**Background**

A disaster-relief agency has to bring urgent supplies to places cut off from the road, without risking a crew. It needs an unmanned cargo aircraft that hangs under a ram-air parafoil, is driven by a propeller, flies to set waypoints, drops its loads and lands by itself. The agency already owns the canopies and a truck-mounted launch cradle.

**Goals**

- Six bays of 45 kg each, 270 kg in all. Boxes measure up to 430 x 250 x 500 mm and are dropped singly, straight down. A bay may hold fuel instead.
- 150 km one way at 16 m/s with five loads.
- Climb of 1.5 m/s at full flying mass.
- Landing at a sink rate of 3.5 m/s without damage, then standing unpowered.
- Engine stop by radio. Loss of power must not release a load or slacken a steering line.

**Constraints**

- 20 aircraft a year. Works cost up to €150,000 each; tooling up to €30,000.
- Flying mass 635 kg; empty mass 290 kg with the packed canopy.
- On the truck: 3.3 m long, 2.4 m wide, 2.5 m high.
- Canopy: 63 m², glide ratio 3.5. Four risers with 12 mm shackle pins pull up to 6 kN each. Two steering lines need 1.2 m of travel at 0.45 m/s, 700 N steady and 1.9 kN in the flare.
- Cradle: side guides 690 mm over their outer faces. Release pins of 14 mm stand 642 mm apart across and 2,070 mm along.
- 24 V for steering and electronics; petrol lines at 1.5 bar.
- Outdoor use in rain and dust, from -10 to 40 °C.
- The maker is a sheet-metal and light machining shop. It has one aluminium welder, and its deburring tumbler takes nothing longer than 300 mm.

# The design

## What the flight and the landing ask

At 635 kg the weight is 6.2 kN. Level flight at a glide ratio of 3.5 needs 6.2 / 3.5 = 1.8 kN of thrust. A climb of 1.5 m/s at 16 m/s adds 6.2 x 1.5 / 16 = 0.6 kN.

Touching down at 3.5 m/s brings ½ x 635 x 3.5² = 3.9 kJ, with the canopy still carrying the weight.

## Choices that set the layout

| Question | Chosen | Rejected, and why |
|---|---|---|
| Bays | Three pairs beside a central keel, 540 mm pitch | Six in line: 6 x 540 = 3.24 m before nose and engine |
| Propeller at landing | 2.18 m, stopped with one blade upright | 1.47 m, clear while running: about 2.1 kN, so 0.8 m/s of climb. Higher hub: tip at 2.6 m |
| Strut anchorage | One tie across the body at each end | Lugs on the corner posts: 10.3 kN at 65 mm bends a 25 x 25 x 4 angle far past yield |
| Frame | Riveted sheet and sawn sections | Welded tube: one welder, and softened metal at every joint |
| Fairings | Sheet formed hot over plugs | Hand-laid laminate: too many hours for the cost aim |

## A propeller that must stop before touchdown

A Rotax 914 with its 2.43:1 gearbox gives 310 N m rated and 350 peak, at up to 2,390 rpm. The propeller should give 2.5 kN for 330 N m at 16 m/s, an estimate to be tested.

A blade hanging straight down clears the ground by only 77 mm, and the body sinks about 430 mm in the design landing. So the engine stops first. The starter inches the propeller against a dragging brake until a sensor finds one of three windows in the disc. The brake then clamps with 2 x 0.39 x 3 kN x 0.081 m = 190 N m, against 110 N m of engine compression. Its screw holds without power.

One blade then stands upright within 2 degrees. In the design landing the other two keep about 130 mm. The price is that no go-around is possible after the stop. The manual therefore asks for a closed-off landing ground, and guidance is set to stop the engine to land only once someone there has reported by radio that it is clear of people, or when fuel runs low; the lowest height for that has to be worked out.

## Legs, struts and the tie

Each 700 mm leg swings outward by 54 degrees on a 16 mm pin. Its gas-oil strut has 138 mm of stroke, 8 kN of preload and a 12 kN limit. Four struts absorb about 4 x 10 kN x 0.138 m = 5.5 kJ.

Standing, each strut's preload acts at 93 mm from the pin against the skid's 406 mm. That gives 4 x 8 x 93 / 406 = 7.3 kN, so the gear stays out under 6.2 kN.

The worst upward thrust comes with the strut fully out: 12 x 0.86 = 10.3 kN. The tie is 10 x 74 mm, and hangers hold it 113 mm inboard of the strut's eye. At its 36 mm lightening holes, bending gives 144 MPa and compression 16, against about 240 MPa of yield. The hangers lead the thrust down to spars between the leg cheeks, where the legs pull the other way.

## Dropping a load

A bin slides in from the side. Its door lies over a belly opening of 488 x 324 mm, and a load of 480 x 275 mm passes. A latch finger on a worm-geared actuator carries the free edge. With about 60% of 45 kg on it, friction at 0.2 takes about 5 N m, against 8 rated. The worm keeps the door locked without power.

The load pushes the door open. An open door hangs to 379 mm above the standing ground, within the landing's 430 mm of sink. So hinge springs shut it: 2.6 N m against 2.1 from the door's weight. How light a load still opens it fully is to be tested.

## Steering

Each winch has a 100 mm drum and gives 43 N m rated and 110 peak: 43 / 0.05 = 860 N and 110 / 0.05 = 2.2 kN. At 600 degrees a second the line runs at 0.52 m/s, which needs 450 W of the motor's 500. A power-off brake holds the line.

## Fuel, heat and wiring

The nose tank holds 12 litres, and a bladder in the right middle bay 60. Two braided hoses run along the deck edges, apart from the loom in the roof box; only the bladder's transfer hose shares that box. All air from the roof hump passes down through the radiator. The nose is ASA. The cowl is PPSU, because engine heat would soften ASA.

A 12 V battery and alternator serve engine, brake and pumps. A 24 V battery serves winches, latches, guidance, radio, altimeter and camera. A relay grounds the ignition unless guidance holds it open, so radio can stop the engine.

## How the pieces are made

| Family | Material | Process and what it asks |
|---|---|---|
| Bulkheads, deck, bins, doors, trays | 5052-H32 | Laser and brake: constant thickness, open bends |
| Lower rails, keels, posts, cleats | 6061-T6 | Sawn and jig-drilled: constant section |
| Leg cheeks, hub halves, winch cheeks | 6061-T6 | Milled from plate in up to three set-ups |
| Skids, legs, sockets, heads | 6061-T6 | Bent, sawn or turned, then welded. The skid's bend stretches its tube by 42.5 / 190 = 22%, too much for T6, so it must be bent soft and hardened after |
| Engine truss | S355 | Laser-cut plate and sawn tube, welded |
| Hinge pins and bushes | 42CrMo4, phosphor bronze | Turned |
| Fairings | ASA, PPSU | Formed over plugs: draft and split halves |
| Line guides, seam strips | PA12 | Printed: no tool |

Small stout pieces are tumbled. Many larger ones get their edges broken on the router, and the limp bin sheets are deburred by hand in the flat.

Bought: engine, blades, struts, actuators, gearmotors, batteries, hoses, bearings and fasteners.

## Assembly and service

1. Screw and rivet rails, beams, keels and belly; add cheeks and spars.
2. Raise bulkheads and posts; close deck and roof box.
3. Fill the nose, then hang the engine, already on its truss.
4. Fit the lower fairings, slide the ties through, and close the upper halves.
5. Fit the propeller, pin on the gear, then add bins and pack.

The upper fairings lift off for service, and the shelf equipment unscrews from above. A lower fairing comes off only after its tie is drawn out. That is accepted, since it is needed only for repair.

## Check against the brief

| Target | Verdict |
|---|---|
| Six bays of 45 kg | Missed as fitted: five cargo bins carry 225 kg. A sixth replaces the fuel bin and leaves 12 litres |
| Box 430 x 250 x 500 mm, single drops | Size met: 480 x 275 mm, 556 high inside. Dropping light loads: to be tested |
| 150 km with five loads | To be tested: 72 litres at an estimated 24 l/h give 3 h, or 173 km |
| Climb 1.5 m/s | To be tested: 1.8 m/s estimated at 330 N m. The rated 310 give about 2.35 kN and 1.46 m/s, so how long a climb must last has to be asked of the agency |
| Landing at 3.5 m/s | To be tested: 5.5 kJ against 3.9. At full stroke the body keeps 11 mm, and a blade 2 degrees off just reaches the ground |
| Waypoints, landing by itself | To be tested in flight; the model holds no guidance program |
| Standing unpowered | Met: 7.3 kN against 6.2 with the struts' 8 kN set at 20 °C. At -10 °C the gas keeps 263 / 293 of it, 6.6 kN, which is still enough |
| Radio stop; safe without power | Met by the grounding relay and latch worms. The winch brakes must be ordered to hold 1,900 x 0.05 / 40 = 2.4 N m at the motor |
| 290 kg empty | Missed: estimated at 334 kg, 15% over. Will the agency accept this, as the flying mass should hold? If not, 44 kg must come off |
| 635 kg flying | Not shown until weighed: with five loads and full fuel 334 + 225 + 53 = 612 kg, estimated, is only 4% under |
| 3.3 x 2.4 x 2.5 m | Met: 3.0 x 2.18 x 2.25 m, over the propeller's sweep |
| Risers, 6 kN | To be tested: lug bearing 6,000 / (12 x 5) = 100 MPa |
| Steering lines | Met at the winch: 1.2 m, 0.52 m/s, 860 N, 2.2 kN. Speed in the flare isn't shown: 1.9 kN x 0.45 m/s = 0.86 kW, an overload that the motor's maker must confirm. The nose tray's bolted tabs are to be tested. In 5 mm sheet they would reach 190 MPa, their yield, at 2.2 kN, and bend badly at 1.5 times that pull. The tray is therefore of 6 mm, for about 1 kg more: about 115 MPa at 1.9 kN and 132 at 2.2. At 1.5 times that pull, 1.5 x 132 = 198 MPa is just past yield, but below 230 of strength |
| Cradle | Met: liners 696 mm apart over 690, slots 16 mm wide for 14, at 642 x 2,070 mm |
| 24 V supply | Met for steering, latches, guidance, radio, altimeter and camera. The last three are bought for 24 V, as 12 V units would miss the brief, and draw 20 / 24 = 0.8 A |
| Petrol at 1.5 bar | To be tested |
| Rain, dust, -10 to 40 °C | To be tested; units and case are sealed |
| 20 a year | Not shown: the processes need only jigs, plugs and a bending mandrel, but the hours per aircraft must be added up |
| Works cost and tooling | Not costed, which must be done before release; folded sheet, sawn sections and plug-formed fairings serve both |
| Welder and tumbler limits | Tumbler met: no tumbled piece is longer than 300 mm. The riveted frame spares the welder, but his hours belong to the sum above |

## Excess mass and a landing without a second try

The model that follows has no lighter parts to save the 44 kg, and no lowest height for stopping the engine is set yet. Its release waits for that height, for the costing and for the agency's answer on the empty mass.

design.py (build123d, millimetres) builds the pieces and their assembly, and ends with product, the parts list, where each made piece names the folder of its shop programs. Part 1 of 6:

FILE: design.py
"""X forward, y to its left, z up."""

import math
from bisect import bisect
from collections import defaultdict
from contextlib import contextmanager
from functools import cache
from itertools import accumulate

from build123d import *


X, Y, Z = Vector(1, 0, 0), Vector(0, 1, 0), Vector(0, 0, 1)
BOTH = (1, -1)
CUT = Mode.SUBTRACT

# Materials
SHEET, BAR, STEEL, STAINLESS, CLOTH_GRADE = "aluminium 5052-H32", "aluminium 6061-T6", "structural steel S355", "stainless steel 304", "fabric"
PIN_STEEL, NOSE_GRADE, COWL_GRADE = "alloy steel 42CrMo4", "ASA", "PPSU"

# Holes
RIVET_HOLE = {4: 4.1, 5: 5.1}
CLEAR = {3: 3.4, 4: 4.5, 5: 5.5, 6: 6.6, 8: 9, 10: 11}
PITCH = {3: 0.5, 4: 0.7, 5: 0.8, 6: 1, 8: 1.25, 10: 1.5, 12: 1.75}
LEAD_IN, EDGE_BREAK, RIVET_SINK = 0.5, 0.3, 5.7
CORE = {3: 2.5, 4: 3.3, 5: 4.2, 6: 5, 8: 6.8, 10: 8.5}
CLINCH = {4: (5.4, 7.9, 2), 6: (8.7, 11, 4)}  # self-clinching nuts: hole, body, height

# Lower frame
BAY_PITCH = 540
BAY_X = (-BAY_PITCH, 0, BAY_PITCH)
MID_X = BAY_PITCH / 2
END_X, END_T = 825, 3  # the end bulkheads' faces toward the bays
WALL_X = END_X + END_T
SIDE_Y = 360  # faces of bins, posts and rail webs
RAIL_Z, RAIL_H, RAIL_W, RAIL_T, RAIL_X = 575, 108, 44, 4, 940
RAIL_Y, RAIL_TOP = SIDE_Y - RAIL_T, RAIL_Z + RAIL_H
RAIL_BOLTS = [(126 * (i - 5.5), SIDE_Y, 632) for i in range(12)]
LINER_X, LINER_T, LINER_Z, LINER_SINK = 780, 8, (580, 650), 18.4
BELLY_T = 3
FLOOR_Z = RAIL_TOP + BELLY_T
LEDGE_Y = 382
LEDGE_SCREWS = [(s * x, LEDGE_Y, FLOOR_Z) for s in BOTH for x in (54, 162, 378, 486, 594, 702)]
BEAM_W, BEAM_H, BEAM_T = 50, 30, 3
SILL_Y = (-300, -180, -60, 60, 180, 300)  # rivet rows across the frame
MID_SILL_X, END_SILL_X = 12, 810
KEEL_W, KEEL_H, KEEL_L, KEEL_RIVETS = 64, 40, 488, (-200, -150, 0, 150, 200)
KEEL_CLEAT, KEEL_CLEAT_T, KEEL_CLEAT_L, KEEL_CLEAT_RIVET = 25, 4, 56, (15, 17)
HATCH_X, HATCH_Y = 244, (KEEL_W / 2, RAIL_Y)  # no edge of the belly stands inside a bin's back or side walls
GEAR_BEAM_W, GEAR_BEAM_H = 156, 45
FITTING_T, FITTING_X = 4, 1050

# Bulkheads and roof
WEB_T = 1.5
DECK_Z, DECK_Y = 1312, 370
DECK_TOP = DECK_Z + WEB_T
ROOF_Z, ROOF_Y, ROOF_LIP, ROOF_RAIL_T = 1410, 278, 33, 2
ROOF_RIVET_Z = 1392
ROOF_RIVETS = [(s * 47 * i, ROOF_Y + WEB_T, ROOF_RIVET_Z) for s in BOTH for i in range(1, 16)]
ROOF_FOOT_Y, ROOF_FOOT_X = 261, (-660, -540, -420, -120, 0, 120, 420, 540, 660)
CAP_W, CAP_T, CAP_RIVET = 50, 2, 30
CLIP_Y = 347
CAP_DECK_Y = [s * y for s in BOTH for y in (39, 81, 170, CLIP_Y)]
CAPS = [(s * MID_X + w * WEB_T / 2, w) for s in BOTH for w in BOTH] + [(s * END_X, -s) for s in BOTH]
POST_TOP, POST_W, POST_T, POST_STEM, END_POST_W = 1260, 26, 4, 3, 25
POST_RIVETS = [(0, 341, z) for z in (715, 850, 980, 1110, 1235)]
END_POST_RIVETS = [(WALL_X, 345, z) for z in (790, 870, 1160, 1240)]
POST_SCREW_X, END_SCREW_X = -7, 808
TRACK_Z, TRACK_Y, TRACK_H, TRACK_T = (764, 1186), (40, 326), 20, 2
TRACK_RIVET_Y, TRACK_DEPTH, END_TRACK_DEPTH = (86, 280), 22, 38
END_TRACK_Y, END_TRACK_RIVET_Y = (40, 288), (86, 242)
CENTRE_Z, CENTRE_RIVET_Z = (712, 1258), (740, 860, 980, 1100, 1230)
MIDDLE_SPAN, END_SPAN = BAY_PITCH - WEB_T, END_X - MID_X - WEB_T / 2
KEEL_LOOM, KEEL_HOLE, KEEL_HOLE_Y = (24, 780), 14, 18  # y and z of the latch loom, and its way down through the keel
GUSSET_TOP, GUSSET_SCREW_Z, GUSSET_BOLT_X = 748, 735, -3
TOE_Y, TOE_TOP = 398, 780  # the end bulkheads spread onto the rails' ledges
KEEPER_T, BRACKET_SHEET = 3, 2
LUG_T, LUG_BOLT_X, LUG_EYE = 5, (745, 797), (750, 1434)
GUIDE_BOLT_Z = (1386, 1399)
RISER_T, RISER_Z, RISER_H, RISER_FROM, RISER_FLANGE, RISER_RIVET_Y, RISER_RIVET_PITCH = 4, 1364, 82, 722, 36, 252, 21

# Bins and doors
BIN_X, BIN_BACK_Y, BIN_T = 245, KEEL_W / 2, 1.2
BIN_TOP, LOW_BIN_TOP, BAY_LOAD = 1287, 1198, 45
BIN_RIVET_X = [37 * (i - 5.5) for i in range(12)]
BIN_RIVET_DROP, BIN_RIVET_Z, BIN_SEAM_Y, BIN_SEAM_Z = 15, 704, 47, 975
LID_BACK_X, HANDLE_X, HANDLE_Y, HANDLE_L = (-180, 0, 180), -225, 218, 96
LID_EDGE, LID_FLANGE, HATCH_EDGE, HATCH_SCREW_Y, HATCH_T = 326, 25, 350, 338, 0.8  # the hatch uncovers 485 x 290
BOLT_X, BOLT_Z, BOLT_D, BOLT_RIVET_Y = -120, 712, 8, 68  # holds the door of a bin that is out of the aircraft
RAMP_FOOT, RAMP_ANGLE, RAMP_L, RAMP_FLANGE, RAMP_RIVETS = (314, 735), 20, 127, 19, (14, 60)
PAN_Z, PAN_T, PAN_FLANGE, PAN_RIVET_Z, PAN_RIVET_Y = 758, 1.5, 27, 744, (80, 160, 240, 320)  # the fuel bin's floor
FILL_AT, FILL_D, FILL_T, FILL_HOLE, FILL_PCD = (-100, 238), 224, 8, 184, 204
FILL_GASKET, FILL_SEAT, FILL_THREAD = 2, 1.7, 11  # the rubber is squeezed by 15%
RUNNER_T, RUNNER_H, RUNNER_Y, RUNNER_RIVET_Y = 8, 15, 36, 320
RUNNER_X = BIN_X + RUNNER_T / 2
LEAF_T, LEAF_OFF, LEAF_H, HINGE_X, HINGE_PIN, KNUCKLE_D = 2, 6, 26, 225, 5, 11
HINGE_ROW, COIL_WIRE, COIL_R, COIL_L, COIL_LEG = "FSMSFMFSMSF", 2, 4.5, 40, 23  # fixed and moving knuckles, and springs
BUFFER_D, BUFFER_L, BUFFER_X, BUFFER_ARM, STUD_L = 25, 30, 205, 95, 10
DOOR_AXIS = Vector(0, SIDE_Y - BIN_T - LEAF_OFF, FLOOR_Z + LEAF_OFF)
DOOR_X, DOOR_EDGE_Y, DOOR_Z, DOOR_T, DOOR_SWING = 234, 40, 728, 2.5, 90
DOOR_RIVETS = [(s * x, DOOR_AXIS.Y - LEAF_OFF - DOOR_T, 707) for s in BOTH for x in (40, 120, 200)]
LATCH_X, LATCH_SCREW_Y, FINGER_Z, FINGER_T, FINGER_L, FINGER_FLOAT = 60, 20, 690, 8, 56, 0.3
FINGER_RAMP, FINGER_RAMP_ANGLE = 13, 15  # the tip is 3.5 lower, and a loaded door hangs 1 low on its bolt
LATCH_PAD, LATCH_PAD_T, LATCH_BORE, LATCH_SINK = 62, FINGER_Z - FLOOR_Z, 16, 11.4
KEEL_Z = RAIL_TOP - BEAM_T

# Landing gear
SKID_D, SKID_WALL, SKID_TAIL, SKID_LEAN, SKID_CAP_T = 85, 3.5, -1105, 10, 3
SKID_BEND_X, SKID_BEND_R, SKID_BEND, SKID_TIP = 1168, 190, 82, 10  # the tube bears no tighter bend
LEG_X, LEG_L, LEG_ANGLE, LEG_SWING = 863, 700, 35.5, 54
LEG_D, LEG_WALL, LEG_END = 76, 4, 640
PIVOT = Vector(0, 449, SKID_D / 2 + LEG_L * math.cos(math.radians(LEG_ANGLE)))
LEG = Pos(PIVOT) * Rot(LEG_ANGLE, 0, 0)
HEAD_UP, HEAD_DOWN, HEAD_SPIGOT, HEAD_FACE, HEAD_SPOT, HEAD_ROOM = 36, 52, 22, 39, 32, 60
SOCKET_FROM, SOCKET_TO, SOCKET_WALL, SOCKET_NOTCH = 560, 682, 4.4, SKID_D + 0.2
RIB_T, RIB_SPAN, RIB_H, RIB_EYE = 10, (90, 548), 46, (66, -331)
PIN_D, PIN_PLAY, BUSH_D, BUSH_L, BUSH_FLANGE_D = 16, 0.12, 20, 20, 28
BUSH_FLANGE, THRUST_FLANGE = 4, 7  # the rear head locates the skid; the front one floats by 3 each way, as a weldment needs
CHEEK_T, CHEEK_GAP, CHEEK_POCKET = 20, HEAD_FACE + THRUST_FLANGE + 0.25, 3
CHEEK_X = CHEEK_GAP + CHEEK_T / 2
CHEEK_BOLT_Z = (598, 660)
CHEEK_MIDDLES = [end * LEG_X + s * CHEEK_X for end in BOTH for s in BOTH]
DOWEL_D, DOWEL_L, DOWEL_Z, DOWEL_DEPTH = 6, 12, (614, 644), 12  # they line the cheeks' bores up
DOWEL_OUT, DIAMOND_PLAY, DIAMOND_LAND, DIAMOND_W = RAIL_T - 0.2, 0.03, 1, 4  # the upper one is a diamond pin, which takes up 0.09 each way in their distance
SPAR_Z, SPAR_H, SPAR_FOOT, HANGER_Y, HANGER_W, BRIDGE_W, BRIDGE_H = sum(CHEEK_BOLT_Z) / 2, 44, 24, 312, 20, 30, 36
SPAR_WINDOW, SPAR_WINDOW_PITCH = (76, 22), 94
PIN_HEAD_D, PIN_HEAD, PIN_THREAD, PIN_LAND = 26, 8, 20, 2  # the land centres the washer
PIN_L = 2 * (CHEEK_GAP + CHEEK_T) + 0.2  # the nut seats on the shoulder and leaves the cheeks free
STRUT_TOP = Vector(0, 425, 834)
STRUT_D, STRUT_BODY, STRUT_ROD, STRUT_FORK = 74, (26, 290), 16, 12.4
EYE_PIN, EYE_D, SHOULDER_L = 12, 14, 25  # shoulder screws to ISO 7379 in wrapped bushes
STRUT_FOOT = (LEG * Pos(0, *RIB_EYE)).position
STRUT_L = (STRUT_FOOT - STRUT_TOP).length
STROKE = STRUT_L - ((LEG * Rot(LEG_SWING, 0, 0) * Pos(0, *RIB_EYE)).position - STRUT_TOP).length
TIE_T, TIE_H, TIE_BOLT_Y, TIE_BLOCK, TIE_BLOCK_L = 10, 74, (175, 235), 30, 96
TIE_HOLE, TIE_HOLE_PITCH, TIE_BLOCK_HOLE = 36, 56, 22  # lightening holes

SKIN, LEAN = 3, math.tan(math.radians(2.6))
SHELL_X, SHELL_Y, SEAM_Z, SEAM_GAP = WALL_X + 0.5, 374, 1011, 0.3
NOSE_SLOPE, COWL_SLOPE, BAND_H, BAND_RAMP, BAND_OUT = -0.23, 0.24, 18, 10, 3
NOSE_EDGE = 80
NOSE_TOP = [(1000, ROOF_Z + 2, 900), (1378, 1388, 290), (1408, 800)]
NOSE_BOTTOM = [(1150, 688, 420), (1372, 772, 130), (1425, 1050)]
NOSE_BUMP = (1306, 316, 812, 44)
PANEL_WINDOW, FILLER, FILLER_HOLE, ARM_Z = (1142, 1140, 138, 166), (997, 1189), 146, 1235
BELLY_WINDOW, EARTH_STUD = (960, 0, 170, 480), (875, 1310)
LAMP_X, LAMP_Z, LAMP_SCREWS = 975, 932, (-22, 14)
COWL_END = 1490
COWL_PLAN = [(780, 374, 374), (1000, 374, 374), (1090, 374, 374), (1200, 356, 356), (1300, 324, 324), (1370, 284, 288), (1430, 220, 256), (1470, 155, 240), (1490, 118, 234), (1510, 80, 226)]  # behind the origin, left, right
COWL_TOP = [(780, 1416, 58, 10), (828, 1411, 58, 10), (1050, 1376, 54, 10), (1250, 1333, 62, 7), (1400, 1302, 72, 4.5), (1460, 1280, 66, 3.6), (1490, 1262, 54, 3.2), (1510, 1248, 38, 3)]  # behind, top, rise of the corner, fullness
COWL_BOTTOM = [(780, 688, 120, 7), (828, 688, 120, 7), (980, 689, 130, 6.5), (1100, 706, 160, 5.4), (1200, 750, 185, 4.8), (1290, 822, 185, 4.4), (1380, 908, 165, 3.8), (1450, 1008, 122, 3.3), (1490, 1080, 76, 3), (1510, 1118, 46, 3)]
HUMP = [(790, 256, 1385, 1566), (835, 254, 1380, 1560), (1000, 238, 1350, 1531), (1150, 212, 1320, 1496), (1290, 172, 1290, 1442), (1370, 138, 1270, 1394), (1420, 104, 1255, 1346), (1445, 78, 1245, 1300), (1460, 58, 1236, 1262)]  # behind, half width, foot, crest
HUMP_T, HUMP_GAP, VENT_D, LEAD_HOLE = 2.5, 0.2, 100, 8
HUMP_RIM = [(836, 276), (1000, 260), (1150, 234), (1290, 194), (1380, 154), (1440, 102), (1468, 45)]
RADIATOR_X, RADIATOR_Z, RADIATOR_TILT, RADIATOR_L, RADIATOR_T = -1075, 1368, 10.7, 380, 40  # in the floor of the hump
RADIATOR_GAP, RADIATOR_SEAL = 8, 12  # the foam is squeezed by a third
SCOOP_X, SCOOP_Y, SCOOP_Z, SCOOP_R, SCOOP_TOP = -1296, 172, 692, 80, 842
BLISTER_X, BLISTER_Z, BLISTER_L, BLISTER_W, BLISTER_H, BLISTER_T, BLISTER_RIM = -868, 1212, 168, 176, 58, 2, 18
STUB_X, STUB_Z, FILTER_D, PIPE_D, PIPE_WALL, PIPE_SPAN = -1066, 893, 92, 50, 1.5, (288, 460)
STUB_REACH, PIPE_SCREW, BAND_W = 325, 315, 28
SHIELD_D, SHIELD_RIVET_R, SLEEVE_D, SLEEVE_WALL, SLEEVE_SPAN, GASKET_T = 100, 44, 70, 1, (-14, 28), 2
PLATE_X, PLATE_Z, PLATE_W, PLATE_H, PLATE_T, PLATE_SCREWS = 854, (951, 1088), 24, 72, 2, (-24, 0, 24)
CLEAT_W, CLEAT_FOOT, CLEAT_T, CLEAT_RIVET, CLEAT_GAP, CLEAT_PAD = 40, 35, 5, (22, 23), 0.8, 1
TONGUE_X, TONGUE_L, TONGUE_SCREWS, STRIP_T, STRIP_GAP = -1300, 84, (-28, 0, 28), 3.4, 0.4

# Engine and propeller
PROP_Z, CRANK_DROP, GEAR_RATIO = 1165, 75, 2.43
CRANK_Z = PROP_Z - CRANK_DROP
FLANGE_X, FLANGE_D, FLANGE_PCD, FLANGE_PILOT = -1455, 124, 101.6, 47  # Rotax 912 and 914 propeller flange
DRIVE_LUG_D, DRIVE_LUG_H, LUG_SEAT_D, LUG_SEAT_L = 13, 9, 13.2, 7  # its six pressed-in M8 drive lugs; the pilot alone centres the extension
# The parking brake and its index sensor
DISC_D, DISC_T, DISC_TRACK, DISC_PLAY, DISC_LUG_HOLE, INDEX_WINDOW = 188, 3, 81, 0.2, 13.5, (18, 16)  # the sensor sees through a window within 2 degrees of its middle
SENSOR_ANGLE, SENSOR_D, SENSOR_L, SENSOR_GAP, SENSOR_NUT = -16, 12, 50, 1.5, (18, 6)
CALIPER_ANGLE, CALIPER_W, CALIPER_SPAN, CALIPER_JAW, CALIPER_EAR, CALIPER_EAR_T, CALIPER_MOTOR = 14, 48, (68, 130), 16, (108, 36), 10, (112, 34, 60)
BRAKE_PAD, BRAKE_PAD_T, BRAKE_GAP, BRAKE_PISTON = (22, 40), 6, 0.3, (16, 12)
CLOCK_R, CLOCK_OUT, CLOCK_SEAT, WEB_HOLE_D, WEB_HOLE_R, WEB_HOLE_L = 33, 5, 7, 22, 42, 40  # three dowels at each end of the extension keep the blades in step with the windows
EXTENSION_L, BELT_X, BELT_W, BELT_T, DRIVE_PULLEY, DRIVEN_PULLEY = 58, -1498, 12, 3, 118, 56
HUB_T, HUB_R, HUB_ARM, HUB_WAIST, HUB_REACH, HUB_BORE = 27, 72, 65, 52, 148, 22
RELIEF, RELIEF_FROM, BALANCE_R, HUB_BOLT_L, WASHER_T = 0.5, 74, (78, 119.5), 130, 1.6
HUB_X = FLANGE_X - EXTENSION_L - HUB_T
HUB_BOLTS = [(FLANGE_PCD / 2 * math.sin(math.radians(a)), FLANGE_PCD / 2 * math.cos(math.radians(a))) for a in range(30, 360, 60)]
CLAMP_BOLTS = [(s * 25, r) for s in BOTH for r in (102, 137)]
ROOT_D, ROOT_FROM, ROOT_TO = 38, 84, 152
BUTT_D, BUTT_FROM, BUTT_TO, NECK_D, SEAT_CORNER = 36, 60, 72, 24, 6.2  # the blade's ferrule
# Turns about the blade's axis. Seen from behind the flange turns anticlockwise, so a negative turn brings the leading edge forward.
BLADE_R, BLADE_PITCH, FLYING_PITCH = 1088, 28, -16  # parked; set for flight it gives 2.5 kN for 330 N m, at 2390 rpm and 16 m/s
# Radius, chord, thickness, twist, taper to the trailing edge, camber. In flight the blade stands at 25 degrees inboard and 7 at the tip.
BLADE = [(ROOT_FROM, ROOT_D, ROOT_D, -9, 0, 0), (ROOT_TO, ROOT_D, ROOT_D, -9, 0, 0), (177, 58, 34, -9, 0.05, 0), (215, 106, 27, -9, 0.2, 2), (270, 134, 21, -7, 0.3, 4), (400, 142, 16, -2, 0.35, 4), (600, 128, 12, 3, 0.35, 3.5), (850, 98, 8, 7, 0.3, 2.5), (BLADE_R, 60, 5, 9, 0.25, 1)]
ALTERNATOR_Y, ALTERNATOR_D, GEARBOX_X, BRACKET_T = -158, 110, -1425, 6
ALTERNATOR_EARS = [(-146, PROP_Z + s * 68) for s in BOTH]
BRAKE_BOSSES, ALTERNATOR_BOSSES = [[(side * 66, PROP_Z + s * 52) for s in BOTH] for side in BOTH]
GEARBOX_BOSSES = BRAKE_BOSSES + ALTERNATOR_BOSSES
MOUNT_Z, MOUNT_FOOT, FOOT_W, FOOT_T, FOOT_BOLT, FOOT_STRUT = 1075, (285, 160), 72, 10, 18, 14
TRUSS_L, TRUSS_ANGLE, TRUSS_D, TRUSS_WALL, RING_T = 84, 35, 20, 1.5, 6
# A box-section post behind the firewall takes the feet of each side to the floor and the roof
ENGINE_POST_W, ENGINE_POST_H, ENGINE_POST_T, ENGINE_POST_Z, ACCESS_D = 60, 25, 2.5, (694, 1304), 15
POST_BOLT_Y, POST_BOLT_Z, FIREWALL_TRACK_Y, FIREWALL_RIVET_Y = (268, 290), 716, (40, 250), (70, 220)
RING_X = -WALL_X - FOOT_T - TRUSS_L
ISOLATOR_D, ISOLATOR_L, ISOLATOR_SET, ISOLATOR_HOLE, SPACER_D, SNUBBER_T = 50, 20, 17.5, 26, 16, 3  # each half is squeezed by 2.5, with 1 kN
CUP_WALL, CUP_H, CUP_LAND, ISOLATOR_GRIP = 2, 8, 4, 0.5
ISOLATORS = [(a * 245, MOUNT_Z + b * 122) for a in BOTH for b in BOTH]
PAD_X = RING_X - RING_T - ISOLATOR_SET - SNUBBER_T
COOLER_Y, COOLER_STRAP_T = 150, 3
COOLER_HANGERS, OIL_COOLER_SCREWS, OIL_COOLER_T = [(-1165, 1000), (-1275, 1000)], [(-1222, 765), (-1222, 840)], 50
RADIATOR_HANGERS, RADIATOR_LUGS, LUG_DROP = [(-1140, 1180), (-1260, 1180)], (-10, -160), 32
TURBO_BOX, IGNITION_BOX, SERVO = (-130, 1090), (-130, 1000), (110, 1120)  # y and z on the firewall
OIL_TANK_X, OIL_TANK_Y, OIL_TANK_Z, OIL_TANK_FEET, OIL_TANK_SCREW_Z, OIL_DRAIN = (-1000, -878), (-170, 90), (712, 862), (-140, 60), (712, 740), (-985, -75)
THROTTLE_SWING, ARM_SEAT, ARM_T, ARM_R = 70, 46, 3, 57  # 65 mm of cable
FIREWALL_UNITS = {"Turbo control": ((120, 90, 36, 3, 3), [TURBO_BOX]), "Ignition relay": ((64, 50, 36, 2, 1), [IGNITION_BOX])}  # as the units on the shelf
BOWDEN_X, BOWDEN_Y, BOWDEN_Z, BOWDEN_T = -WALL_X - ARM_SEAT - ARM_T - 1.5, (153, 167), 1178, 3
BOWDEN_RIVETS = [(-WALL_X, y, BOWDEN_Z + 28) for y in BOWDEN_Y]
RACK_Y, RACK_RIVET_Y, RACK_RIVET_Z, PUMP_Y, PUMP_Z, PUMP_H = 235, (-215, -75, 75, 215), 655, (-150, 0, 150), 602, 31
PUMP_X, HOSE_Y = -LEG_X - GEAR_BEAM_W / 2 - BEAM_T - PUMP_H, 245

# Nose equipment
TRAY_Z, TRAY_Y, TRAY_X, TRAY_T, TRAY_BEND = 745, 290, 1240, 6, 9
TRAY_TOP = TRAY_Z + TRAY_T
# A channel behind the front bulkhead takes each side of the tray to the floor and the roof
TRAY_POST_Y, TRAY_POST_W, TRAY_POST_H, TRAY_POST_T, TRAY_POST_Z = 311, 40, 30, 3, (694, POST_TOP)
TRAY_BOLT_Z, TRAY_POST_RIVET_Z, ARM_SCREW_Z = (790, 830, 870, 910), (708, 745, 980, 1075, 1170), (ARM_Z - 16, ARM_Z + 16)
SHELF_Z, SHELF_T = 932, 2
SHELF_SEAT = SHELF_Z - SHELF_T
SHELF_LEDGE, SHELF_LEDGE_X, SHELF_LEDGE_L, SHELF_RIVETS, SHELF_SCREWS, SHELF_SCREW_Y = 25, 1068, 344, (-148, -48, 48, 148), (-162, -60, 162), 306
WINCH_X, LINE_Y, WINCH_H, WINCH_RATIO, LINE_TRAVEL = (945, 1080), 60, 75, 40, 1200
DRUM_D, DRUM_W, DRUM_FLANGE_D, DRUM_FLANGE, JOURNAL_D, DRUM_BORE = 100, 70, 120, 5, 40, 22
WINCH_GAP, WINCH_CHEEK_T, WINCH_CHEEK_W, WINCH_FEET, WINCH_BOLT, WINCH_TAP = 42, 16, 100, 36, 36, 16
BEARING_D, BEARING_W, BEARING_SEAT, BEARING_RING, WINCH_PILOT = 62, 12, 12.1, 47, 56  # ball bearing 61908
SEAT_D, JOURNAL_FIT = BEARING_D - 0.02, JOURNAL_D + 0.01  # N7 and k5
PULLEY_D, PULLEY_W, PULLEY_ROOT, PULLEY_H, AXLE_L = 50, 14, 44, 46, 18
AXLE_D, AXLE_RING, PULLEY_BEARING_D, PULLEY_BEARING_W = 12, 18.4, 32, 10  # ball bearing 6201
GUARD_D, GUARD_R = 6, PULLEY_D / 2 + 3.8  # a slack line can't pass between a guard and the rim
PULLEY_T, PULLEY_RIVET, NOSE_PULLEY_Z, ROOF_PULLEY_X = 3, (CAP_RIVET + WEB_T / 2, CAP_DECK_Y[1] - LINE_Y), 1355, MID_X
LINE_HOLE, PACK_HOLE, FAIRLEAD_D, FAIRLEAD_H, FAIRLEAD_BORE = 16.3, 34, 30, 10, 8
GUIDE_D, GUIDE_WALL, GUIDE_L, GUIDE_FOOT, GUIDE_SCREW = 40, 2, 330, (48, 76), 30  # a line walks 12 each way along its drum
LINE_EXITS = [(ROOF_PULLEY_X - PULLEY_ROOT / 2, s * LINE_Y, ROOF_Z) for s in BOTH]
BATTERY, BATTERY_X, BATTERY_Y, BATTERY_Z = (77, 181, 167), 1284, 130, 790  # ahead of the shelf: they lift out once the upper nose is off
BATTERY_TRAY_X, BATTERY_TRAY_T, BATTERY_TRAY_H, BATTERY_RIVET_Z = (1216, 1334), 2, 104, (812, 878)
BATTERY_BOLT = BATTERY[1] / 2 + 20
ALTIMETER, CAMERA = (960, 150), (930, -190)
TANK_X, TANK_Y, TANK_TOP, TANK_T = (900, 1200), (-300, -105), 1290, 1.5
TANK_BOLTS = [(x, y) for x in (TANK_X[0] - 16, TANK_X[1] + 16) for y in (-255, -135)]
RETURN_Z, BOOST_PUMP, BOOST_PLUG, TRANSFER_HOLE = 1250, (1100, -200), (40, 60), (-200, 1360)
WELL_D, WELL_L, DRAIN_AT, DRAIN_D, DRAIN_L = 152, 52, 25, 8, 22  # the well that parts the filler from the inside of the nose
CASE_X, CASE_Y, CASE_Z, CASE_T = (1058, 1219), (236, 338), (985, 1232), 1.5
CASE_FOOT, CASE_FOOT_Y, CASE_SCREW, CASE_SCREW_Y = 19, (248, 288), 9, (258, 278)
RIM_W, RIM_T, LID_GASKET, LID_SEAT, PANEL_GASKET, PANEL_SEAT = 12, 4, 3, 2, 1.5, 1.2  # the lid's foam is squeezed by a third, the panel's rubber by a fifth
WINDOW_SEAL, WINDOW_SEAL_T, WINDOW_SEAT, COLLAR_T, COLLAR_FOOT, BLIND_NUT_H = 10, 5, 3.5, 2, 4, 11  # the skin squeezes the seal by 30%
GLAND_Z = (1040, 1090, 1140)
PANEL, PANEL_T = (112, 138), 2
PANEL_SCREWS = [(a * u, b * v) for u, v in ((49, 62), (49, 21), (16, 62)) for a in BOTH for b in BOTH]
PANEL_SWITCHES, PANEL_STOP = [(12, -32), (-22, -32), (-22, 14)], (18, 22)
BOARD, BOARD_T, BOARD_Z, STANDOFF = (140, 180), 1.6, 1100, 8
LOOM_PLUGS, PANEL_PLUG, PLUG_H = [(50, z - BOARD_Z) for z in GLAND_Z], (-10, 72), 7
BOARD_HOLES = [(a * 64, b * 84) for a in (-1, 0, 1) for b in (-1, 0, 1) if a or b]
SHELF_UNITS = {  # length, width, height, columns and rows of sockets, fins; places
    "Winch driver": ((150, 84, 44, 1, 2, 7), [(1130, -45), (1130, 65)]),
    "Navigation unit": ((120, 80, 40, 1, 2), [(1130, 173)]),
    "Contactor": ((64, 100, 60, 2, 4), [(880, 49)]),
    "Fuse block": ((84, 148, 40, 3, 6), [(887, 199)]),
    "Converter": ((110, 70, 36, 1, 2, 7), [(990, 148)]),
    "Radio modem": ((100, 64, 28, 1, 2), [(985, 241)]),
}
UNIT_SCREW = 20  # each unit on a wall has two M4 holes this far from its middle
UNIT_EAR, EAR_T = 12, 3  # those on the shelf have two ears, and are screwed down from above
LOOM_HOLE, SENSOR_HOLE, GROMMET_HOLE, SMALL_GROMMET_HOLE, SHELF_HOLE, HOSE_TAIL = (0, 1350), (880, 60), 40, 20, 72, 16
LOOM_CLIP_X, TERMINAL_FUSE_L = (150, -150), 34

# Fuel lines and roof pack
FUEL_Y, FUEL_Z, FUEL_SAG, FUEL_D, FUEL_WALL, FUEL_BEND_R = 318, 1346, 10, 28, 3, 300  # braided AN-16 hose
FUEL_PATH = [(852, FUEL_Z), (690, FUEL_Z), (520, FUEL_Z - FUEL_SAG), (-240, FUEL_Z - FUEL_SAG), (-360, FUEL_Z), (-524, FUEL_Z)]
TEE_X, STUB_END, STAY_X, COLLAR_X, CLIP_X, CAP_CLIP_X = -584, -852, -430, -480, (-190, 80, 465), MID_X + WEB_T / 2 + CAP_RIVET
RING_AT, LOOP_X = (745, -668), -760
PACK_X, PACK_Y, PACK_Z, PACK_TOP, CLOTH = 624, 290, 1488, 1736, 1.5
PACK_CROWN = [(-625, 1560), (-598, 1600), (-500, 1656), (-380, 1696), (-270, 1712), (-200, 1712), (-120, 1728), (0, PACK_TOP), (120, 1728), (200, 1712), (270, 1708), (380, 1688), (500, 1644), (598, 1592), (625, 1560)]
PACK_CORNER = 48
PACK_SECTION = [(1, 0), (0.985, 0.25), (0.92, 0.52), (0.76, 0.76), (0.45, 0.94), (0, 1)]
PACK_BASE = [(1, 0), (0.97, 0.3), (0.89, 0.66), (0.76, 0.9), (0.6, 0.98), (0.3, 0.998), (0, 1)]
CANOPY_TOP = [(0, 606, 286, 62), (60, 585, 262, 70), (130, 500, 205, 70), (185, 350, 130, 60), (212, 200, 50, 40)]  # above the seam, half length, half width, corner
CANOPY_FOLDS = 10
CANOPY_BASE = [(0, 606, 286, 62), (40, 590, 255, 62), (66, 560, 205, 50), (76, 540, 40, 30)]
FLAP_X, FLAP_L, FLAP_Z, FLAP_H, TAPE_H, BUCKLE_X, BUCKLE_STRAP = (-395, 0, 395), 290, 1478, 60, 25, 200, 96
BASE_FLAP_X, BASE_FLAP_Y, BASE_FLAP_TOP, BASE_FLAP_L, BASE_FLAP_H = 410, 277, 1457, 320, 42
STRAP_LEAN, STRAP_FOOT, STRAP_TAB, STRAP_END_X = 25.7, Vector(0, 366, 1320), 24, 562


# Sketches and features that many pieces share

def at(point, way=Z, x=None):
    """A place whose z points along way."""
    return Location(Plane(Vector(point), x_dir=x, z_dir=way))


def chain(points, closed=True):
    """Lines through (u, v) or (u, v, corner radius)."""
    spots, ends = [Vector(*p[:2]) for p in points], []
    for i, p in enumerate(points):
        here, radius = spots[i], p[2] if len(p) > 2 else 0
        if not radius:
            ends.append((here, None, here))
            continue
        a, b = (spots[i - 1] - here).normalized(), (spots[(i + 1) % len(spots)] - here).normalized()
        half = math.radians(a.get_angle(b)) / 2
        ends.append((here + a * (radius / math.tan(half)), here + (a + b).normalized() * (radius / math.sin(half) - radius), here + b * (radius / math.tan(half))))
    edges = []
    for i, (start, middle, end) in enumerate(ends):
        if middle is not None:
            edges.append(Edge.make_three_point_arc(start, middle, end))
        onward = ends[(i + 1) % len(ends)][0]
        if (closed or i + 1 < len(ends)) and (onward - end).length > 1e-6:
            edges.append(Edge.make_line(end, onward))
    return Wire(edges)


def box(u0, u1, v0, v1, r=0):
    """The corners of a rectangle."""
    return [(u0, v0, r), (u1, v0, r), (u1, v1, r), (u0, v1, r)]


def window(u, v, w, h, r=0):
    return box(u - w / 2, u + w / 2, v - h / 2, v + h / 2, r)


def mirrored(half):
    """A whole outline from its half at positive u."""
    return [*half, *[(-p[0], *p[1:]) for p in reversed(half)]]


def hexagon(across):
    return [(across / math.sqrt(3) * math.cos(k * math.pi / 3), across / math.sqrt(3) * math.sin(k * math.pi / 3)) for k in range(6)]


def pad(outline, axis, start, end, mode=Mode.ADD):
    """Sketches an outline across an axis (X: y, z; Y: x, z; Z: x, y) and extrudes it from start to end."""
    plane = Plane.YZ if axis == X else Plane.XZ if axis == Y else Plane.XY
    extrude(Pos(axis * start) * (plane * Face(chain(outline))), amount=abs(end - start), dir=axis * (end - start), mode=mode)


def rod(a, b, d, mode=Mode.ADD):
    """A round bar from a to b."""
    a, b = Vector(a), Vector(b)
    with Locations(at((a + b) / 2, b - a)):
        Cylinder(d / 2, (b - a).length, mode=mode)


def turned(profile, place=Location(), mode=Mode.ADD):
    """Revolves a profile of (radius, height) about the z of a place."""
    revolve(place * (Plane.XZ * Face(chain(profile))), Axis(place), mode=mode)


def holes(points, d, way, reach=12):
    """Holes along way, which reach so far to both sides of each point."""
    with Locations(*[at(p, way) for p in points]):
        Cylinder(d / 2, 2 * reach, mode=CUT)


def tapped(points, d, way, depth):
    """Blind tapped holes in a face that looks along way; the drill runs on by three pitches."""
    bottom = depth + 3 * PITCH[d]
    for p in points:
        turned([(0, 1), (d / 2, 1), (d / 2, -depth), (CORE[d] / 2, -depth), (CORE[d] / 2, -bottom), (0, -bottom - 0.3 * CORE[d])], at(p, way), CUT)


def drilled(places, d, depth):
    """Blind holes into places whose z points out of the piece; the drill's cone lies beyond the depth."""
    for place in places:
        turned([(0, 1), (d / 2, 1), (d / 2, -depth), (0, -depth - 0.3 * d)], place, CUT)


def lead_in(point, way, d):
    """Chamfers the mouth of a bore in a face that looks along way."""
    turned([(0, 0), (d / 2 + LEAD_IN, 0), (d / 2, -LEAD_IN), (0, -LEAD_IN)], at(point, way), CUT)


def countersunk(places, d):
    """Sinks a cone of 90 degrees into places whose z points out of the piece."""
    for place in places:
        turned([(0, 0), (d / 2, 0), (0, -d / 2)], place, CUT)


def flange(a, b, out, up, t, length, radius=None):
    """Folds a flange toward up, on a sheet that ends radius + t short of the outer corner from a to b; the inside radius is t unless given."""
    a, b, r = Vector(a), Vector(b), radius or t
    section = Plane(a, x_dir=out, z_dir=out.cross(up)) * Face(chain([(-r - t, 0), (0, 0, r + t), (0, length), (-t, length), (-t, t, r), (-r - t, t)]))
    extrude(section, amount=(b - a).length, dir=b - a)


def channel(w, h, t):
    """A channel's section: its back at u = 0, its legs toward +u."""
    return [(0, -w / 2), (h, -w / 2), (h, t - w / 2), (t, t - w / 2), (t, w / 2 - t), (h, w / 2 - t), (h, w / 2), (0, w / 2)]


def eased(rows, u):
    """The rows' values at u, on curves that pass through them and never overshoot."""
    rates = [[(q - p) / (b[0] - a[0]) for p, q in zip(a, b)] for a, b in zip(rows, rows[1:])]
    slopes = [rates[0], *([2 * p * q / (p + q) if p * q > 0 else 0 for p, q in zip(a, b)] for a, b in zip(rates, rates[1:])), rates[-1]]
    k = min(max(bisect([r[0] for r in rows], u) - 1, 0), len(rows) - 2)
    h = rows[k + 1][0] - rows[k][0]
    t = (u - rows[k][0]) / h
    return [(1 + 2 * t) * (1 - t) ** 2 * a + t * (1 - t) ** 2 * h * p + t * t * (3 - 2 * t) * b + t * t * (t - 1) * h * q for a, b, p, q in zip(rows[k], rows[k + 1], slopes[k], slopes[k + 1])][1:]


def signed(value, power):
    return math.copysign(abs(value) ** power, value)


def ring(points):
    """A smooth closed curve."""
    return Wire([Edge.make_spline(points, periodic=True, parameters=list(range(len(points) + 1)))])


# The skin

def seam_z(x):
    return SEAM_Z + (abs(x) - WALL_X) * (NOSE_SLOPE if x > 0 else COWL_SLOPE)


def seam_plane(end, half):
    """The rim of the upper (1) or lower (-1) half of the nose (1) or cowl (-1); its z points into that half."""
    slope = NOSE_SLOPE if end > 0 else -COWL_SLOPE
    return Plane((end * WALL_X, 0, SEAM_Z + half * SEAM_GAP / 2), x_dir=(1, 0, slope), z_dir=Vector(-slope, 0, 1) * half)


def side_plane(x, z, side, half=None):
    """The flat flank of a fairing at x and z; its z points outward, its x forward."""
    half = half or (1 if z > seam_z(x) else -1)
    slope = NOSE_SLOPE if x > 0 else -COWL_SLOPE
    return Plane((x, side * (SHELL_Y - LEAN * half * (z - seam_z(x))), z), x_dir=(1, side * LEAN * half * slope, 0), z_dir=(-LEAN * half * slope, side, LEAN * half))


def arch(x, left, right, waist, foot, crest, rise, fullness, band=0):
    """Points and inward normals of a section: leaning flanks from foot through waist, and a crown of the given rise."""
    half = 1 if crest > waist else -1
    spring = crest - half * rise
    inset = LEAN * abs(spring - waist)
    middle, width = (left - right) / 2, (left + right) / 2 - inset
    turns = [k * math.pi / 300 for k in range(301)]
    fine = [(math.cos(t), math.sin(t) if 0 < k < 300 else 0) for k, t in enumerate(turns)]
    fine = [(signed(c, 2 / fullness), s) for c, s in fine]
    fine = [Vector(x, middle + (width - LEAN * rise * s) * c, spring + half * rise * s) for c, s in fine]
    ways = [(b - a).normalized() for a, b in zip(fine, fine[1:])]
    run = [0, *accumulate((b - a).length + 40 * (w - ways[max(k - 1, 0)]).length for k, (a, b, w) in enumerate(zip(fine, fine[1:], ways)))]
    crown = []
    for k in range(1, 24):
        i = bisect(run, s := run[-1] * k / 24) - 1
        crown.append((fine[i] + (fine[i + 1] - fine[i]) * ((s - run[i]) / (run[i + 1] - run[i])), X.cross(ways[i]) * half))
    levels = [(foot, band), *([(waist + BAND_H, band), (waist + BAND_H + BAND_RAMP, 0)] if band else []), (spring, 0)]
    flanks = [[(Vector(x, s * (edge - LEAN * half * (z - waist) + out), z), Vector(0, -s, 0)) for z, out in levels] for s, edge in ((1, left), (-1, right))]
    return [*flanks[0], *crown, *reversed(flanks[1])]


def lofted(section, stations, wall):
    """A solid through section(behind) at the stations, wall inside its surface; a room runs 2 past the foot."""
    wires = []
    for d in stations:
        here, fore, aft = section(d), section(d - 2), section(d + 2)
        points = [p + n * (wall * math.hypot(1, (a[0] - f[0]).dot(n) / 4)) for (p, n), f, a in zip(here, fore, aft)]
        for end, inner in ((0, 1), (-1, -2)):
            points[end] += (points[end] - points[inner]).normalized() * (0.7 * wall)
        k = (len(points) - 23) // 2
        crown = points[k - 1:1 - k]
        ways = [(points[k - 1] - points[k - 2]).normalized() * (crown[1] - crown[0]).length, (points[1 - k] - points[-k]).normalized() * (crown[-1] - crown[-2]).length]
        lines = [[Edge.make_line(a, b) for a, b in zip(run, run[1:])] for run in (points[:k], [*points[-k:], points[0]])]
        wires.append(Wire([*lines[0], Edge.make_spline(crown, ways, parameters=list(range(25)), scale=False), *lines[1]]))
    return Solid.make_loft(wires)


@cache
def cowl_section(d, half):
    crest, rise, fullness = eased(COWL_TOP if half > 0 else COWL_BOTTOM, d)
    return arch(-d, *eased(COWL_PLAN, d), seam_z(-d), 985 if half > 0 else 1200, crest, rise, fullness, BAND_OUT * (half > 0))


@cache
def cowl_body(half, wall=0):
    """The upper or lower cowl, solid, and running on past its seam and both ends."""
    past = wall / 2
    return lofted(lambda d: cowl_section(d, half), [815 - past, *range(845, 1390, 30), 1408, 1428, 1446, 1462, 1476, 1488, 1498 + past], wall)


@cache
def hump_body(wall=0):
    def section(d):
        half_width, foot, crest = eased(HUMP, d)
        return arch(-d, half_width, half_width, foot, 1215, crest, crest - foot - 6, 3.2)
    return lofted(section, [820 - wall, *range(860, 1350, 40), 1368, 1392, 1412, 1428, 1440, 1450, 1458 - wall], wall)


@cache
def scoop_body(wall=0):
    with BuildPart() as scoop:
        lean = 0.05
        pad(mirrored([(SCOOP_Y - wall, SCOOP_Z + wall, SCOOP_R - wall), (SCOOP_Y - wall + lean * (300 - wall), SCOOP_Z + 300)]), X, -1020 - wall, SCOOP_X - 40)
        split(bisect_by=Plane((SCOOP_X + wall, 0, SCOOP_TOP), z_dir=(1, 0, lean)))
        fillet([e for e in scoop.faces().sort_by(Axis.X)[0].edges() if e.center().Z < SCOOP_Z + 290], 14 - wall)
    return scoop.part


@cache
def nose_body(half, wall=0):
    """The upper or lower nose, solid, and running on past its seam and the bulkhead."""
    rows = NOSE_TOP if half > 0 else NOSE_BOTTOM
    profile = [(700, rows[0][1]), *rows]
    with BuildPart() as nose:
        pad([*profile, (700, rows[-1][1])], Y, -420, 420)
        for side in BOTH:
            split(bisect_by=side_plane(1000, seam_z(1000), side, half), keep=Keep.BOTTOM)
        flanks = [nose.faces().sort_by(Axis.Y)[i] for i in (0, -1)]
        fillet([e for f in flanks for e in f.edges() if e.center().X > 701 and abs(e.center().Z - rows[-1][1]) > 1], NOSE_EDGE)
        if wall:
            offset(amount=-wall, kind=Kind.INTERSECTION)
        if half > 0:  # the band along the seam
            front = rows[-1][0] - (seam_z(1400) - rows[-1][1]) * (rows[-1][0] - rows[-2][0]) / (rows[-2][1] - rows[-1][1])
            length = (front - WALL_X) * math.hypot(1, NOSE_SLOPE)
            rims = [(-6, BAND_OUT + 1), (BAND_H - wall / 3, BAND_OUT - 1), (BAND_H + 3 * BAND_RAMP - wall / 3, -14)]
            loft([seam_plane(1, 1).offset(h) * Face(chain([(-60, wall - out - SHELL_Y), *[(length + out - 1.04 * wall - 0.29 * h, s * (SHELL_Y + out - wall), NOSE_EDGE + out - wall) for s in (-1, 1)], (-60, SHELL_Y + out - wall)])) for h, out in rims], ruled=True)
        else:  # the bumps at the lower front corners
            x, y, z, r = NOSE_BUMP
            for side in BOTH:
                turned([(0, wall - r), (r - wall - 2, wall - r, r - wall - 4), (r - wall + 4, 110), (0, 110)], Pos(x, side * y, z))
    return nose.part


def trimmed(end, half):
    """Cuts the shell in hand back to its seam and its bulkhead."""
    split(bisect_by=seam_plane(end, half))
    split(bisect_by=Plane((end * SHELL_X, 0, 0), z_dir=X * end))


def plate_places(end, half, lift=0):
    return [Location(side_plane(end * PLATE_X, PLATE_Z[half > 0], side).offset(lift)) for side in BOTH]


def plate_screws(end, half):
    return [place * Pos(0, v, 0) for place in plate_places(end, half, 0.1) for v in PLATE_SCREWS]


def holes_at(places, d, reach=10):
    with Locations(*places):
        Cylinder(d / 2, 2 * reach, mode=CUT)


@cache
def on_cowl(half, point, way):
    """The place where a line from the point along way meets the cowl; its z points outward."""
    spot, normal = min(cowl_body(half).find_intersection_points(Axis(point, way)), key=lambda hit: (hit[0] - Vector(point)).length)
    return at(spot, normal)


def hump_rim(inset=0):
    half = [Vector(-d, w - inset) for d, w in HUMP_RIM[:-2]] + [Vector(inset * k - d, w - inset * (1.4 - k)) for (d, w), k in zip(HUMP_RIM[-2:], (0.7, 1))]
    return Edge.make_spline([*half, *[Vector(p.X, -p.Y) for p in reversed(half)]])


def hump_rivets():
    line = hump_rim(9)
    return [on_cowl(1, (*tuple(line @ ((i + 0.4) / 25.8))[:2], 1600), (0, 0, -1)) for i in range(26)]


def blister_place(side):
    flank = side_plane(BLISTER_X, BLISTER_Z, side)
    return Location(flank) * Pos(0, 0, 0.04)


BLISTER_RIVETS = [(-u, s * (BLISTER_W + BLISTER_RIM) / 2) for s in BOTH for u in (20, 70, 120)] + [(-BLISTER_L - BLISTER_RIM / 2, v) for v in (-40, 0, 40)]


def blister_rivets():
    return [blister_place(side) * Pos(*p) for side in BOTH for p in BLISTER_RIVETS]

def blister_vents():
    """Cooling air."""
    return [blister_place(side) * Pos(-BLISTER_L / 2 - 14, 0, 0) for side in BOTH]


def lamp_screws():
    return [lamp_place(side) * Pos(u, 0, 0) for side in BOTH for u in LAMP_SCREWS]


def lamp_leads():
    return [lamp_place(side) * Pos(-4, 0, 0) for side in BOTH]


def tongue_screws(half, side):
    return [on_cowl(half, (TONGUE_X + u, side * 500, seam_z(TONGUE_X + u) + (9 if half > 0 else -14)), (0, -side, 0)) for u in (TONGUE_SCREWS if half > 0 else TONGUE_SCREWS[::2])]


def lamp_place(side):
    return Location(side_plane(LAMP_X, LAMP_Z, side))


def tie_slot(end):
    return window(end * LEG_X, STRUT_TOP.Z, TIE_T + 7, TIE_H + 10, 4.5)


def hanger_notch(end, side):
    """Open to the bulkhead, so that the shell slides on past the hanger."""
    return box(end * (WALL_X - 12), end * (LEG_X + HANGER_W / 2 + 4), side * HANGER_Y - HANGER_W / 2 - 4, side * HANGER_Y + HANGER_W / 2 + 4, 4.5)


ARM_NOTCH = [(WALL_X - 12, ARM_Z - 39), (895, ARM_Z - 39, 36), (895, ARM_Z + 39, 36), (WALL_X - 12, ARM_Z + 39)]
SHIELD_PLACE = Location(side_plane(STUB_X, STUB_Z, -1))
SHIELD_RIVETS = [Rot(0, 0, a) * Pos(SHIELD_RIVET_R, 0) for a in (0, 120, 240)]
COWL_PORTS = [(at((STUB_X, 365, STUB_Z), Y), FILTER_D + 16), (SHIELD_PLACE, SLEEVE_D + 6), *[(at((*p, 692), -Z), 40) for p in ((PUMP_X, HOSE_Y), (PUMP_X, -HOSE_Y), OIL_DRAIN)]]
EARTH_PLACES = [Location(side_plane(*EARTH_STUD, side)) for side in BOTH]
FILLER_PLACE = at((FILLER[0], -365, FILLER[1]), -Y)
PANEL_OPENING, BELLY_OPENING = window(*PANEL_WINDOW, 16), window(*BELLY_WINDOW, 30)
RADIATOR_PLACE = Pos(RADIATOR_X, 0, RADIATOR_Z) * Rot(0, -RADIATOR_TILT, 0)
RADIATOR_WINDOW = window(RADIATOR_X, 0, RADIATOR_L + 2 * RADIATOR_GAP, 2 * (COOLER_Y + RADIATOR_GAP), 12)
SCOOP_MOUTH = mirrored([(SCOOP_Y - 9, SCOOP_Z + 9, SCOOP_R - 9), (SCOOP_Y - 2, SCOOP_TOP, 5)])


@cache
def make_upper_nose():
    with BuildPart() as shell:
        add(nose_body(1))
        add(nose_body(1, SKIN), mode=CUT)
        trimmed(1, 1)
        pad(PANEL_OPENING, Y, 300, 400, CUT)
        pad(ARM_NOTCH, Y, 300, 400, CUT)
        holes_at([FILLER_PLACE], FILLER_HOLE, 30)
        holes_at(EARTH_PLACES, CLEAR[8])
        holes_at(plate_screws(1, 1), CLEAR[5])
    return shell.part


@cache
def make_lower_nose():
    with BuildPart() as shell:
        add(nose_body(-1))
        add(nose_body(-1, SKIN), mode=CUT)
        trimmed(1, -1)
        pad(tie_slot(1), Y, -400, 400, CUT)
        for side in BOTH:
            pad(hanger_notch(1, side), Z, 670, 740, CUT)
        pad(BELLY_OPENING, Z, 670, 720, CUT)
        holes_at(plate_screws(1, -1), CLEAR[5])
        holes_at(lamp_screws(), CLEAR[4])
        holes_at(lamp_leads(), LEAD_HOLE)
    return shell.part


@cache
def make_upper_cowl():
    with BuildPart() as shell:
        add(cowl_body(1))
        add(cowl_body(1, SKIN), mode=CUT)
        trimmed(-1, 1)
        split(bisect_by=Plane.YZ.offset(-COWL_END))
        pad(RADIATOR_WINDOW, Z, RADIATOR_Z - 70, RADIATOR_Z + 70, CUT)
        holes_at(blister_vents(), VENT_D)
        holes_at([*hump_rivets(), *blister_rivets()], RIVET_HOLE[4])
        holes_at(plate_screws(-1, 1), CLEAR[5])
        holes_at([p for side in BOTH for p in tongue_screws(1, side)], CLEAR[4])
    return shell.part


@cache
def make_lower_cowl():
    with BuildPart() as shell:
        add(cowl_body(-1))
        add(scoop_body())
        add([cowl_body(-1, SKIN), scoop_body(SKIN)], mode=CUT)
        trimmed(-1, -1)
        split(bisect_by=Plane.YZ.offset(-COWL_END))
        pad(SCOOP_MOUTH, X, SCOOP_X + 16, SCOOP_X - 60, CUT)
        pad(tie_slot(-1), Y, -400, 400, CUT)
        for side in BOTH:
            pad(hanger_notch(-1, side), Z, 670, 740, CUT)
        for place, d in COWL_PORTS:
            holes_at([place], d, 30)
        holes_at([SHIELD_PLACE * p for p in SHIELD_RIVETS], RIVET_HOLE[4])
        holes_at(plate_screws(-1, -1), CLEAR[5])
        holes_at([p for side in BOTH for p in tongue_screws(-1, side)], CLEAR[4])
    return shell.part


@cache
def make_hump():
    rim = hump_rim()
    with BuildPart() as hump:
        add(cowl_body(1, -HUMP_GAP - HUMP_T))
        add(hump_body())
        add([cowl_body(1, -HUMP_GAP), hump_body(HUMP_T)], mode=CUT)
        extrude(Pos(0, 0, 1250) * Face(Wire([rim, Edge.make_line(rim @ 1, rim @ 0)])), amount=400, dir=Z, mode=Mode.INTERSECT)
        holes_at(hump_rivets(), RIVET_HOLE[4], 5)
    return hump.part


@cache
def blister_body(wall=0):
    with BuildPart() as blister:
        with BuildSketch(Plane.XY.offset(-4)):
            RectangleRounded(2 * (BLISTER_L - wall), BLISTER_W - 2 * wall, 44 - wall)
        extrude(amount=BLISTER_H + 4 - wall, taper=5)
        fillet(blister.faces().sort_by(Axis.Z)[-1].edges(), 28 - wall)
    return blister.part


BLISTER_EDGE = [(0, -BLISTER_W / 2 - BLISTER_RIM), *[(-BLISTER_L - BLISTER_RIM, s * (BLISTER_W / 2 + BLISTER_RIM), 58) for s in (-1, 1)], (0, BLISTER_W / 2 + BLISTER_RIM)]


@cache
def make_blister():
    """An air intake, open to the front."""
    with BuildPart() as blister:
        pad(BLISTER_EDGE, Z, 0, BLISTER_T)
        add(blister_body())
        add(blister_body(BLISTER_T), mode=CUT)
        pad(BLISTER_EDGE, Z, 0, 2 * BLISTER_H, Mode.INTERSECT)
        holes([(*p, 0) for p in BLISTER_RIVETS], RIVET_HOLE[4], Z, 3)
    return blister.part


def along_seam(start, stop):
    """A band of the tongue's length, between two heights above the cowl's seam."""
    return [(x, seam_z(x) + v) for s, v in ((-1, start), (1, start), (1, stop), (-1, stop)) for x in [TONGUE_X + s * TONGUE_L / 2]]


@cache
def make_seam_strip(side):
    """Lies outside the upper cowl, under the heads of the tongue's screws."""
    with BuildPart() as strip:
        pad(along_seam(2, 16), Y, side * 260, side * 380)
        add(cowl_body(1, -STRIP_T), mode=Mode.INTERSECT)
        add(cowl_body(1, -STRIP_GAP), mode=CUT)
        holes_at(tongue_screws(1, side), CLEAR[4])
    return strip.part


@cache
def make_seam_tongue(side):
    """Lies behind the cowl's seam and takes the screws of both halves."""
    z = seam_z(TONGUE_X)
    with BuildPart() as tongue:
        for half, start, stop in ((1, 0.3, 17), (-1, 0.6, -26)):
            with BuildPart():
                pad(along_seam(start, stop), Y, side * 260, side * 380)
                add(cowl_body(half, SKIN + 0.15), mode=Mode.INTERSECT)
        pad([(TONGUE_X - 60, side * 284), (TONGUE_X + 60, side * 330), (TONGUE_X + 60, 0), (TONGUE_X - 60, 0)], Z, z - 60, z + 60, CUT)
        holes_at([p for half in BOTH for p in tongue_screws(half, side)], 3.4, 25)
    return tongue.part


@cache
def pack_body(half, wall=0):
    """The pack above or below its seam: a pillow, cinched by the two buckled straps."""
    def section(x):
        end = max(abs(x) - (PACK_X - PACK_CORNER), 0) / (PACK_CORNER - wall)
        round_off = math.sqrt(1 - min(end, 0.99) ** 2)
        width = PACK_Y - PACK_CORNER + (PACK_CORNER - wall) * round_off
        height = (eased(PACK_CROWN, x + 0.7 * wall * x / PACK_X)[0] - PACK_Z - wall) * (0.3 + 0.7 * round_off) if half > 0 else (PACK_Z - ROOF_Z - wall) * (0.2 + 0.8 * round_off)
        across = PACK_SECTION if half > 0 else PACK_BASE
        points = [Vector(x, s * width * u, PACK_Z + half * (height * v - wall / 3 * (not v))) for s, row in ((1, across), (-1, across[-2::-1])) for u, v in row]
        marks = [0, *accumulate(math.hypot(PACK_Y * (b[0] - a[0]), PACK_Y / (2 if half > 0 else 4) * (b[1] - a[1])) for a, b in zip(across, across[1:]))]
        marks += [2 * marks[-1] - m for m in marks[-2::-1]]
        way = Z * ((points[1].Z - points[0].Z) / marks[1])
        return Wire([Edge.make_spline(points, [way, -way], parameters=marks, scale=False), Edge.make_line(points[-1], points[0])])
    stations = [60, 120, 165, 205, 250, 310, 380, 450, 520, *[PACK_X - PACK_CORNER + (PACK_CORNER - wall) * f for f in (0, 0.35, 0.65, 0.87, 0.97, 1)]]
    return Solid.make_loft([section(x) for x in (*[-x for x in reversed(stations)], 0, *stations)])


@cache
def make_pack_half(half):
    with BuildPart() as cloth:
        add(pack_body(half))
        add(pack_body(half, CLOTH), mode=CUT)
        if half < 0:
            holes(LINE_EXITS, PACK_HOLE, Z)  # steering lines
    return cloth.part


FERRULE = [(BUTT_D / 2 - 1, BUTT_FROM), (BUTT_D / 2, BUTT_FROM + 1), (BUTT_D / 2, BUTT_TO - 2), (BUTT_D / 2 - 2, BUTT_TO), (NECK_D / 2, BUTT_TO), (NECK_D / 2, ROOT_FROM + 0.1), (ROOT_D / 2, ROOT_FROM + 0.1, SEAT_CORNER), (ROOT_D / 2, ROOT_TO - 3)]


@cache
def make_blade():
    """Its leading edge lies at +y. The ferrule's head carries the blade's 20 kN of pull into the hub."""
    def section(r):
        chord, thick, angle, taper, camber = eased(BLADE, r)
        turns = [k * math.pi / 12 for k in range(24)]
        return ring([Vector(thick / 2 * math.sin(t) * (1 + taper * math.cos(t)) + camber * math.sin(t) ** 2, chord / 2 * math.cos(t), r).rotate(Axis.Z, angle) for t in turns])
    stations = [ROOT_TO, 157, 165, 177, 190, 207, 226, 248, 275, 310, 355, 410, 480, 560, 650, 750, 860, 970, BLADE_R]
    with BuildPart() as blade:
        add(Solid.make_loft([section(r) for r in stations]))
        turned([(0, BUTT_FROM), *FERRULE, (ROOT_D / 2 - 0.03, ROOT_TO), (0, ROOT_TO)])
    return blade.part


# The frame

def flip(points):
    """The same points on the right side, half a turn about z."""
    return [(-x, -y, z) for x, y, z in points]


def cheek_bolts(heights=CHEEK_BOLT_Z):
    return [(x, RAIL_Y, z) for x in CHEEK_MIDDLES for z in heights]


def cheek_dowels(middles):
    return [(x, SIDE_Y, z) for x in middles for z in DOWEL_Z]


def liner_screws():
    return [at((x, RAIL_Y - LINER_T, z), -Y) for x, _, z in RAIL_BOLTS]


def gusset_bolts():
    return [(s * MID_X + GUSSET_BOLT_X, LEDGE_Y, FLOOR_Z) for s in BOTH]


def latch_screws(x):
    return [(x + a * LATCH_X, b * LATCH_SCREW_Y, FLOOR_Z) for a in BOTH for b in BOTH]


def keel_cleats(bays=BAY_X):
    """The heel of the cleat at each end of a keel; x points into the beam."""
    return [Pos(x, 0, KEEL_Z) * Rot(0, 0, a) * Pos(MID_X - BEAM_W / 2, 0) for x in bays for a in (0, 180)]


CLEAT_TOP_RIVETS = [(-KEEL_CLEAT_RIVET[0], s * KEEL_CLEAT_RIVET[1], 0) for s in BOTH]
CLEAT_END_RIVETS = [(0, s * KEEL_CLEAT_RIVET[1], -KEEL_CLEAT_RIVET[0]) for s in BOTH]


def keel_end_holes(x):
    holes([(x, y, KEEL_Z + z) for _, y, z in CLEAT_END_RIVETS], RIVET_HOLE[5], X)


def keel_holes(x):
    holes([(heel * Pos(p)).position for heel in keel_cleats([x]) for p in CLEAT_TOP_RIVETS], RIVET_HOLE[5], Z)
    holes([(x + s * LATCH_X, 0, RAIL_TOP) for s in BOTH], LATCH_BORE, Z)
    holes(latch_screws(x), CLEAR[5], Z)
    holes([(x + u, 0, RAIL_TOP) for u in KEEL_RIVETS], RIVET_HOLE[4], Z)
    holes([(x, KEEL_HOLE_Y, RAIL_TOP)], KEEL_HOLE, Z)


@cache
def make_lower_rail():
    with BuildPart() as rail:
        pad([(RAIL_Y + u, RAIL_Z + RAIL_H / 2 + v) for u, v in channel(RAIL_H, RAIL_W, RAIL_T)], X, -RAIL_X, RAIL_X)
        holes(RAIL_BOLTS, CLEAR[8], Y)
        holes(cheek_bolts(), CLEAR[10], Y)
        holes(cheek_dowels(CHEEK_MIDDLES), DOWEL_D, Y)
        holes(LEDGE_SCREWS, 4, Z)
        holes(gusset_bolts(), CLEAR[6], Z)
    return rail.part


@cache
def make_rail_liner():
    """The rubbing strip that centres the aircraft on the launcher's cradle, from which it lifts straight off; its screws lie under its face."""
    with BuildPart() as liner:
        pad(box(-LINER_X, LINER_X, *LINER_Z, 8), Y, RAIL_Y - LINER_T, RAIL_Y)
        with Locations(*liner_screws()):
            CounterSinkHole(CLEAR[8] / 2, LINER_SINK / 2, LINER_T + 1, 90)
    return liner.part
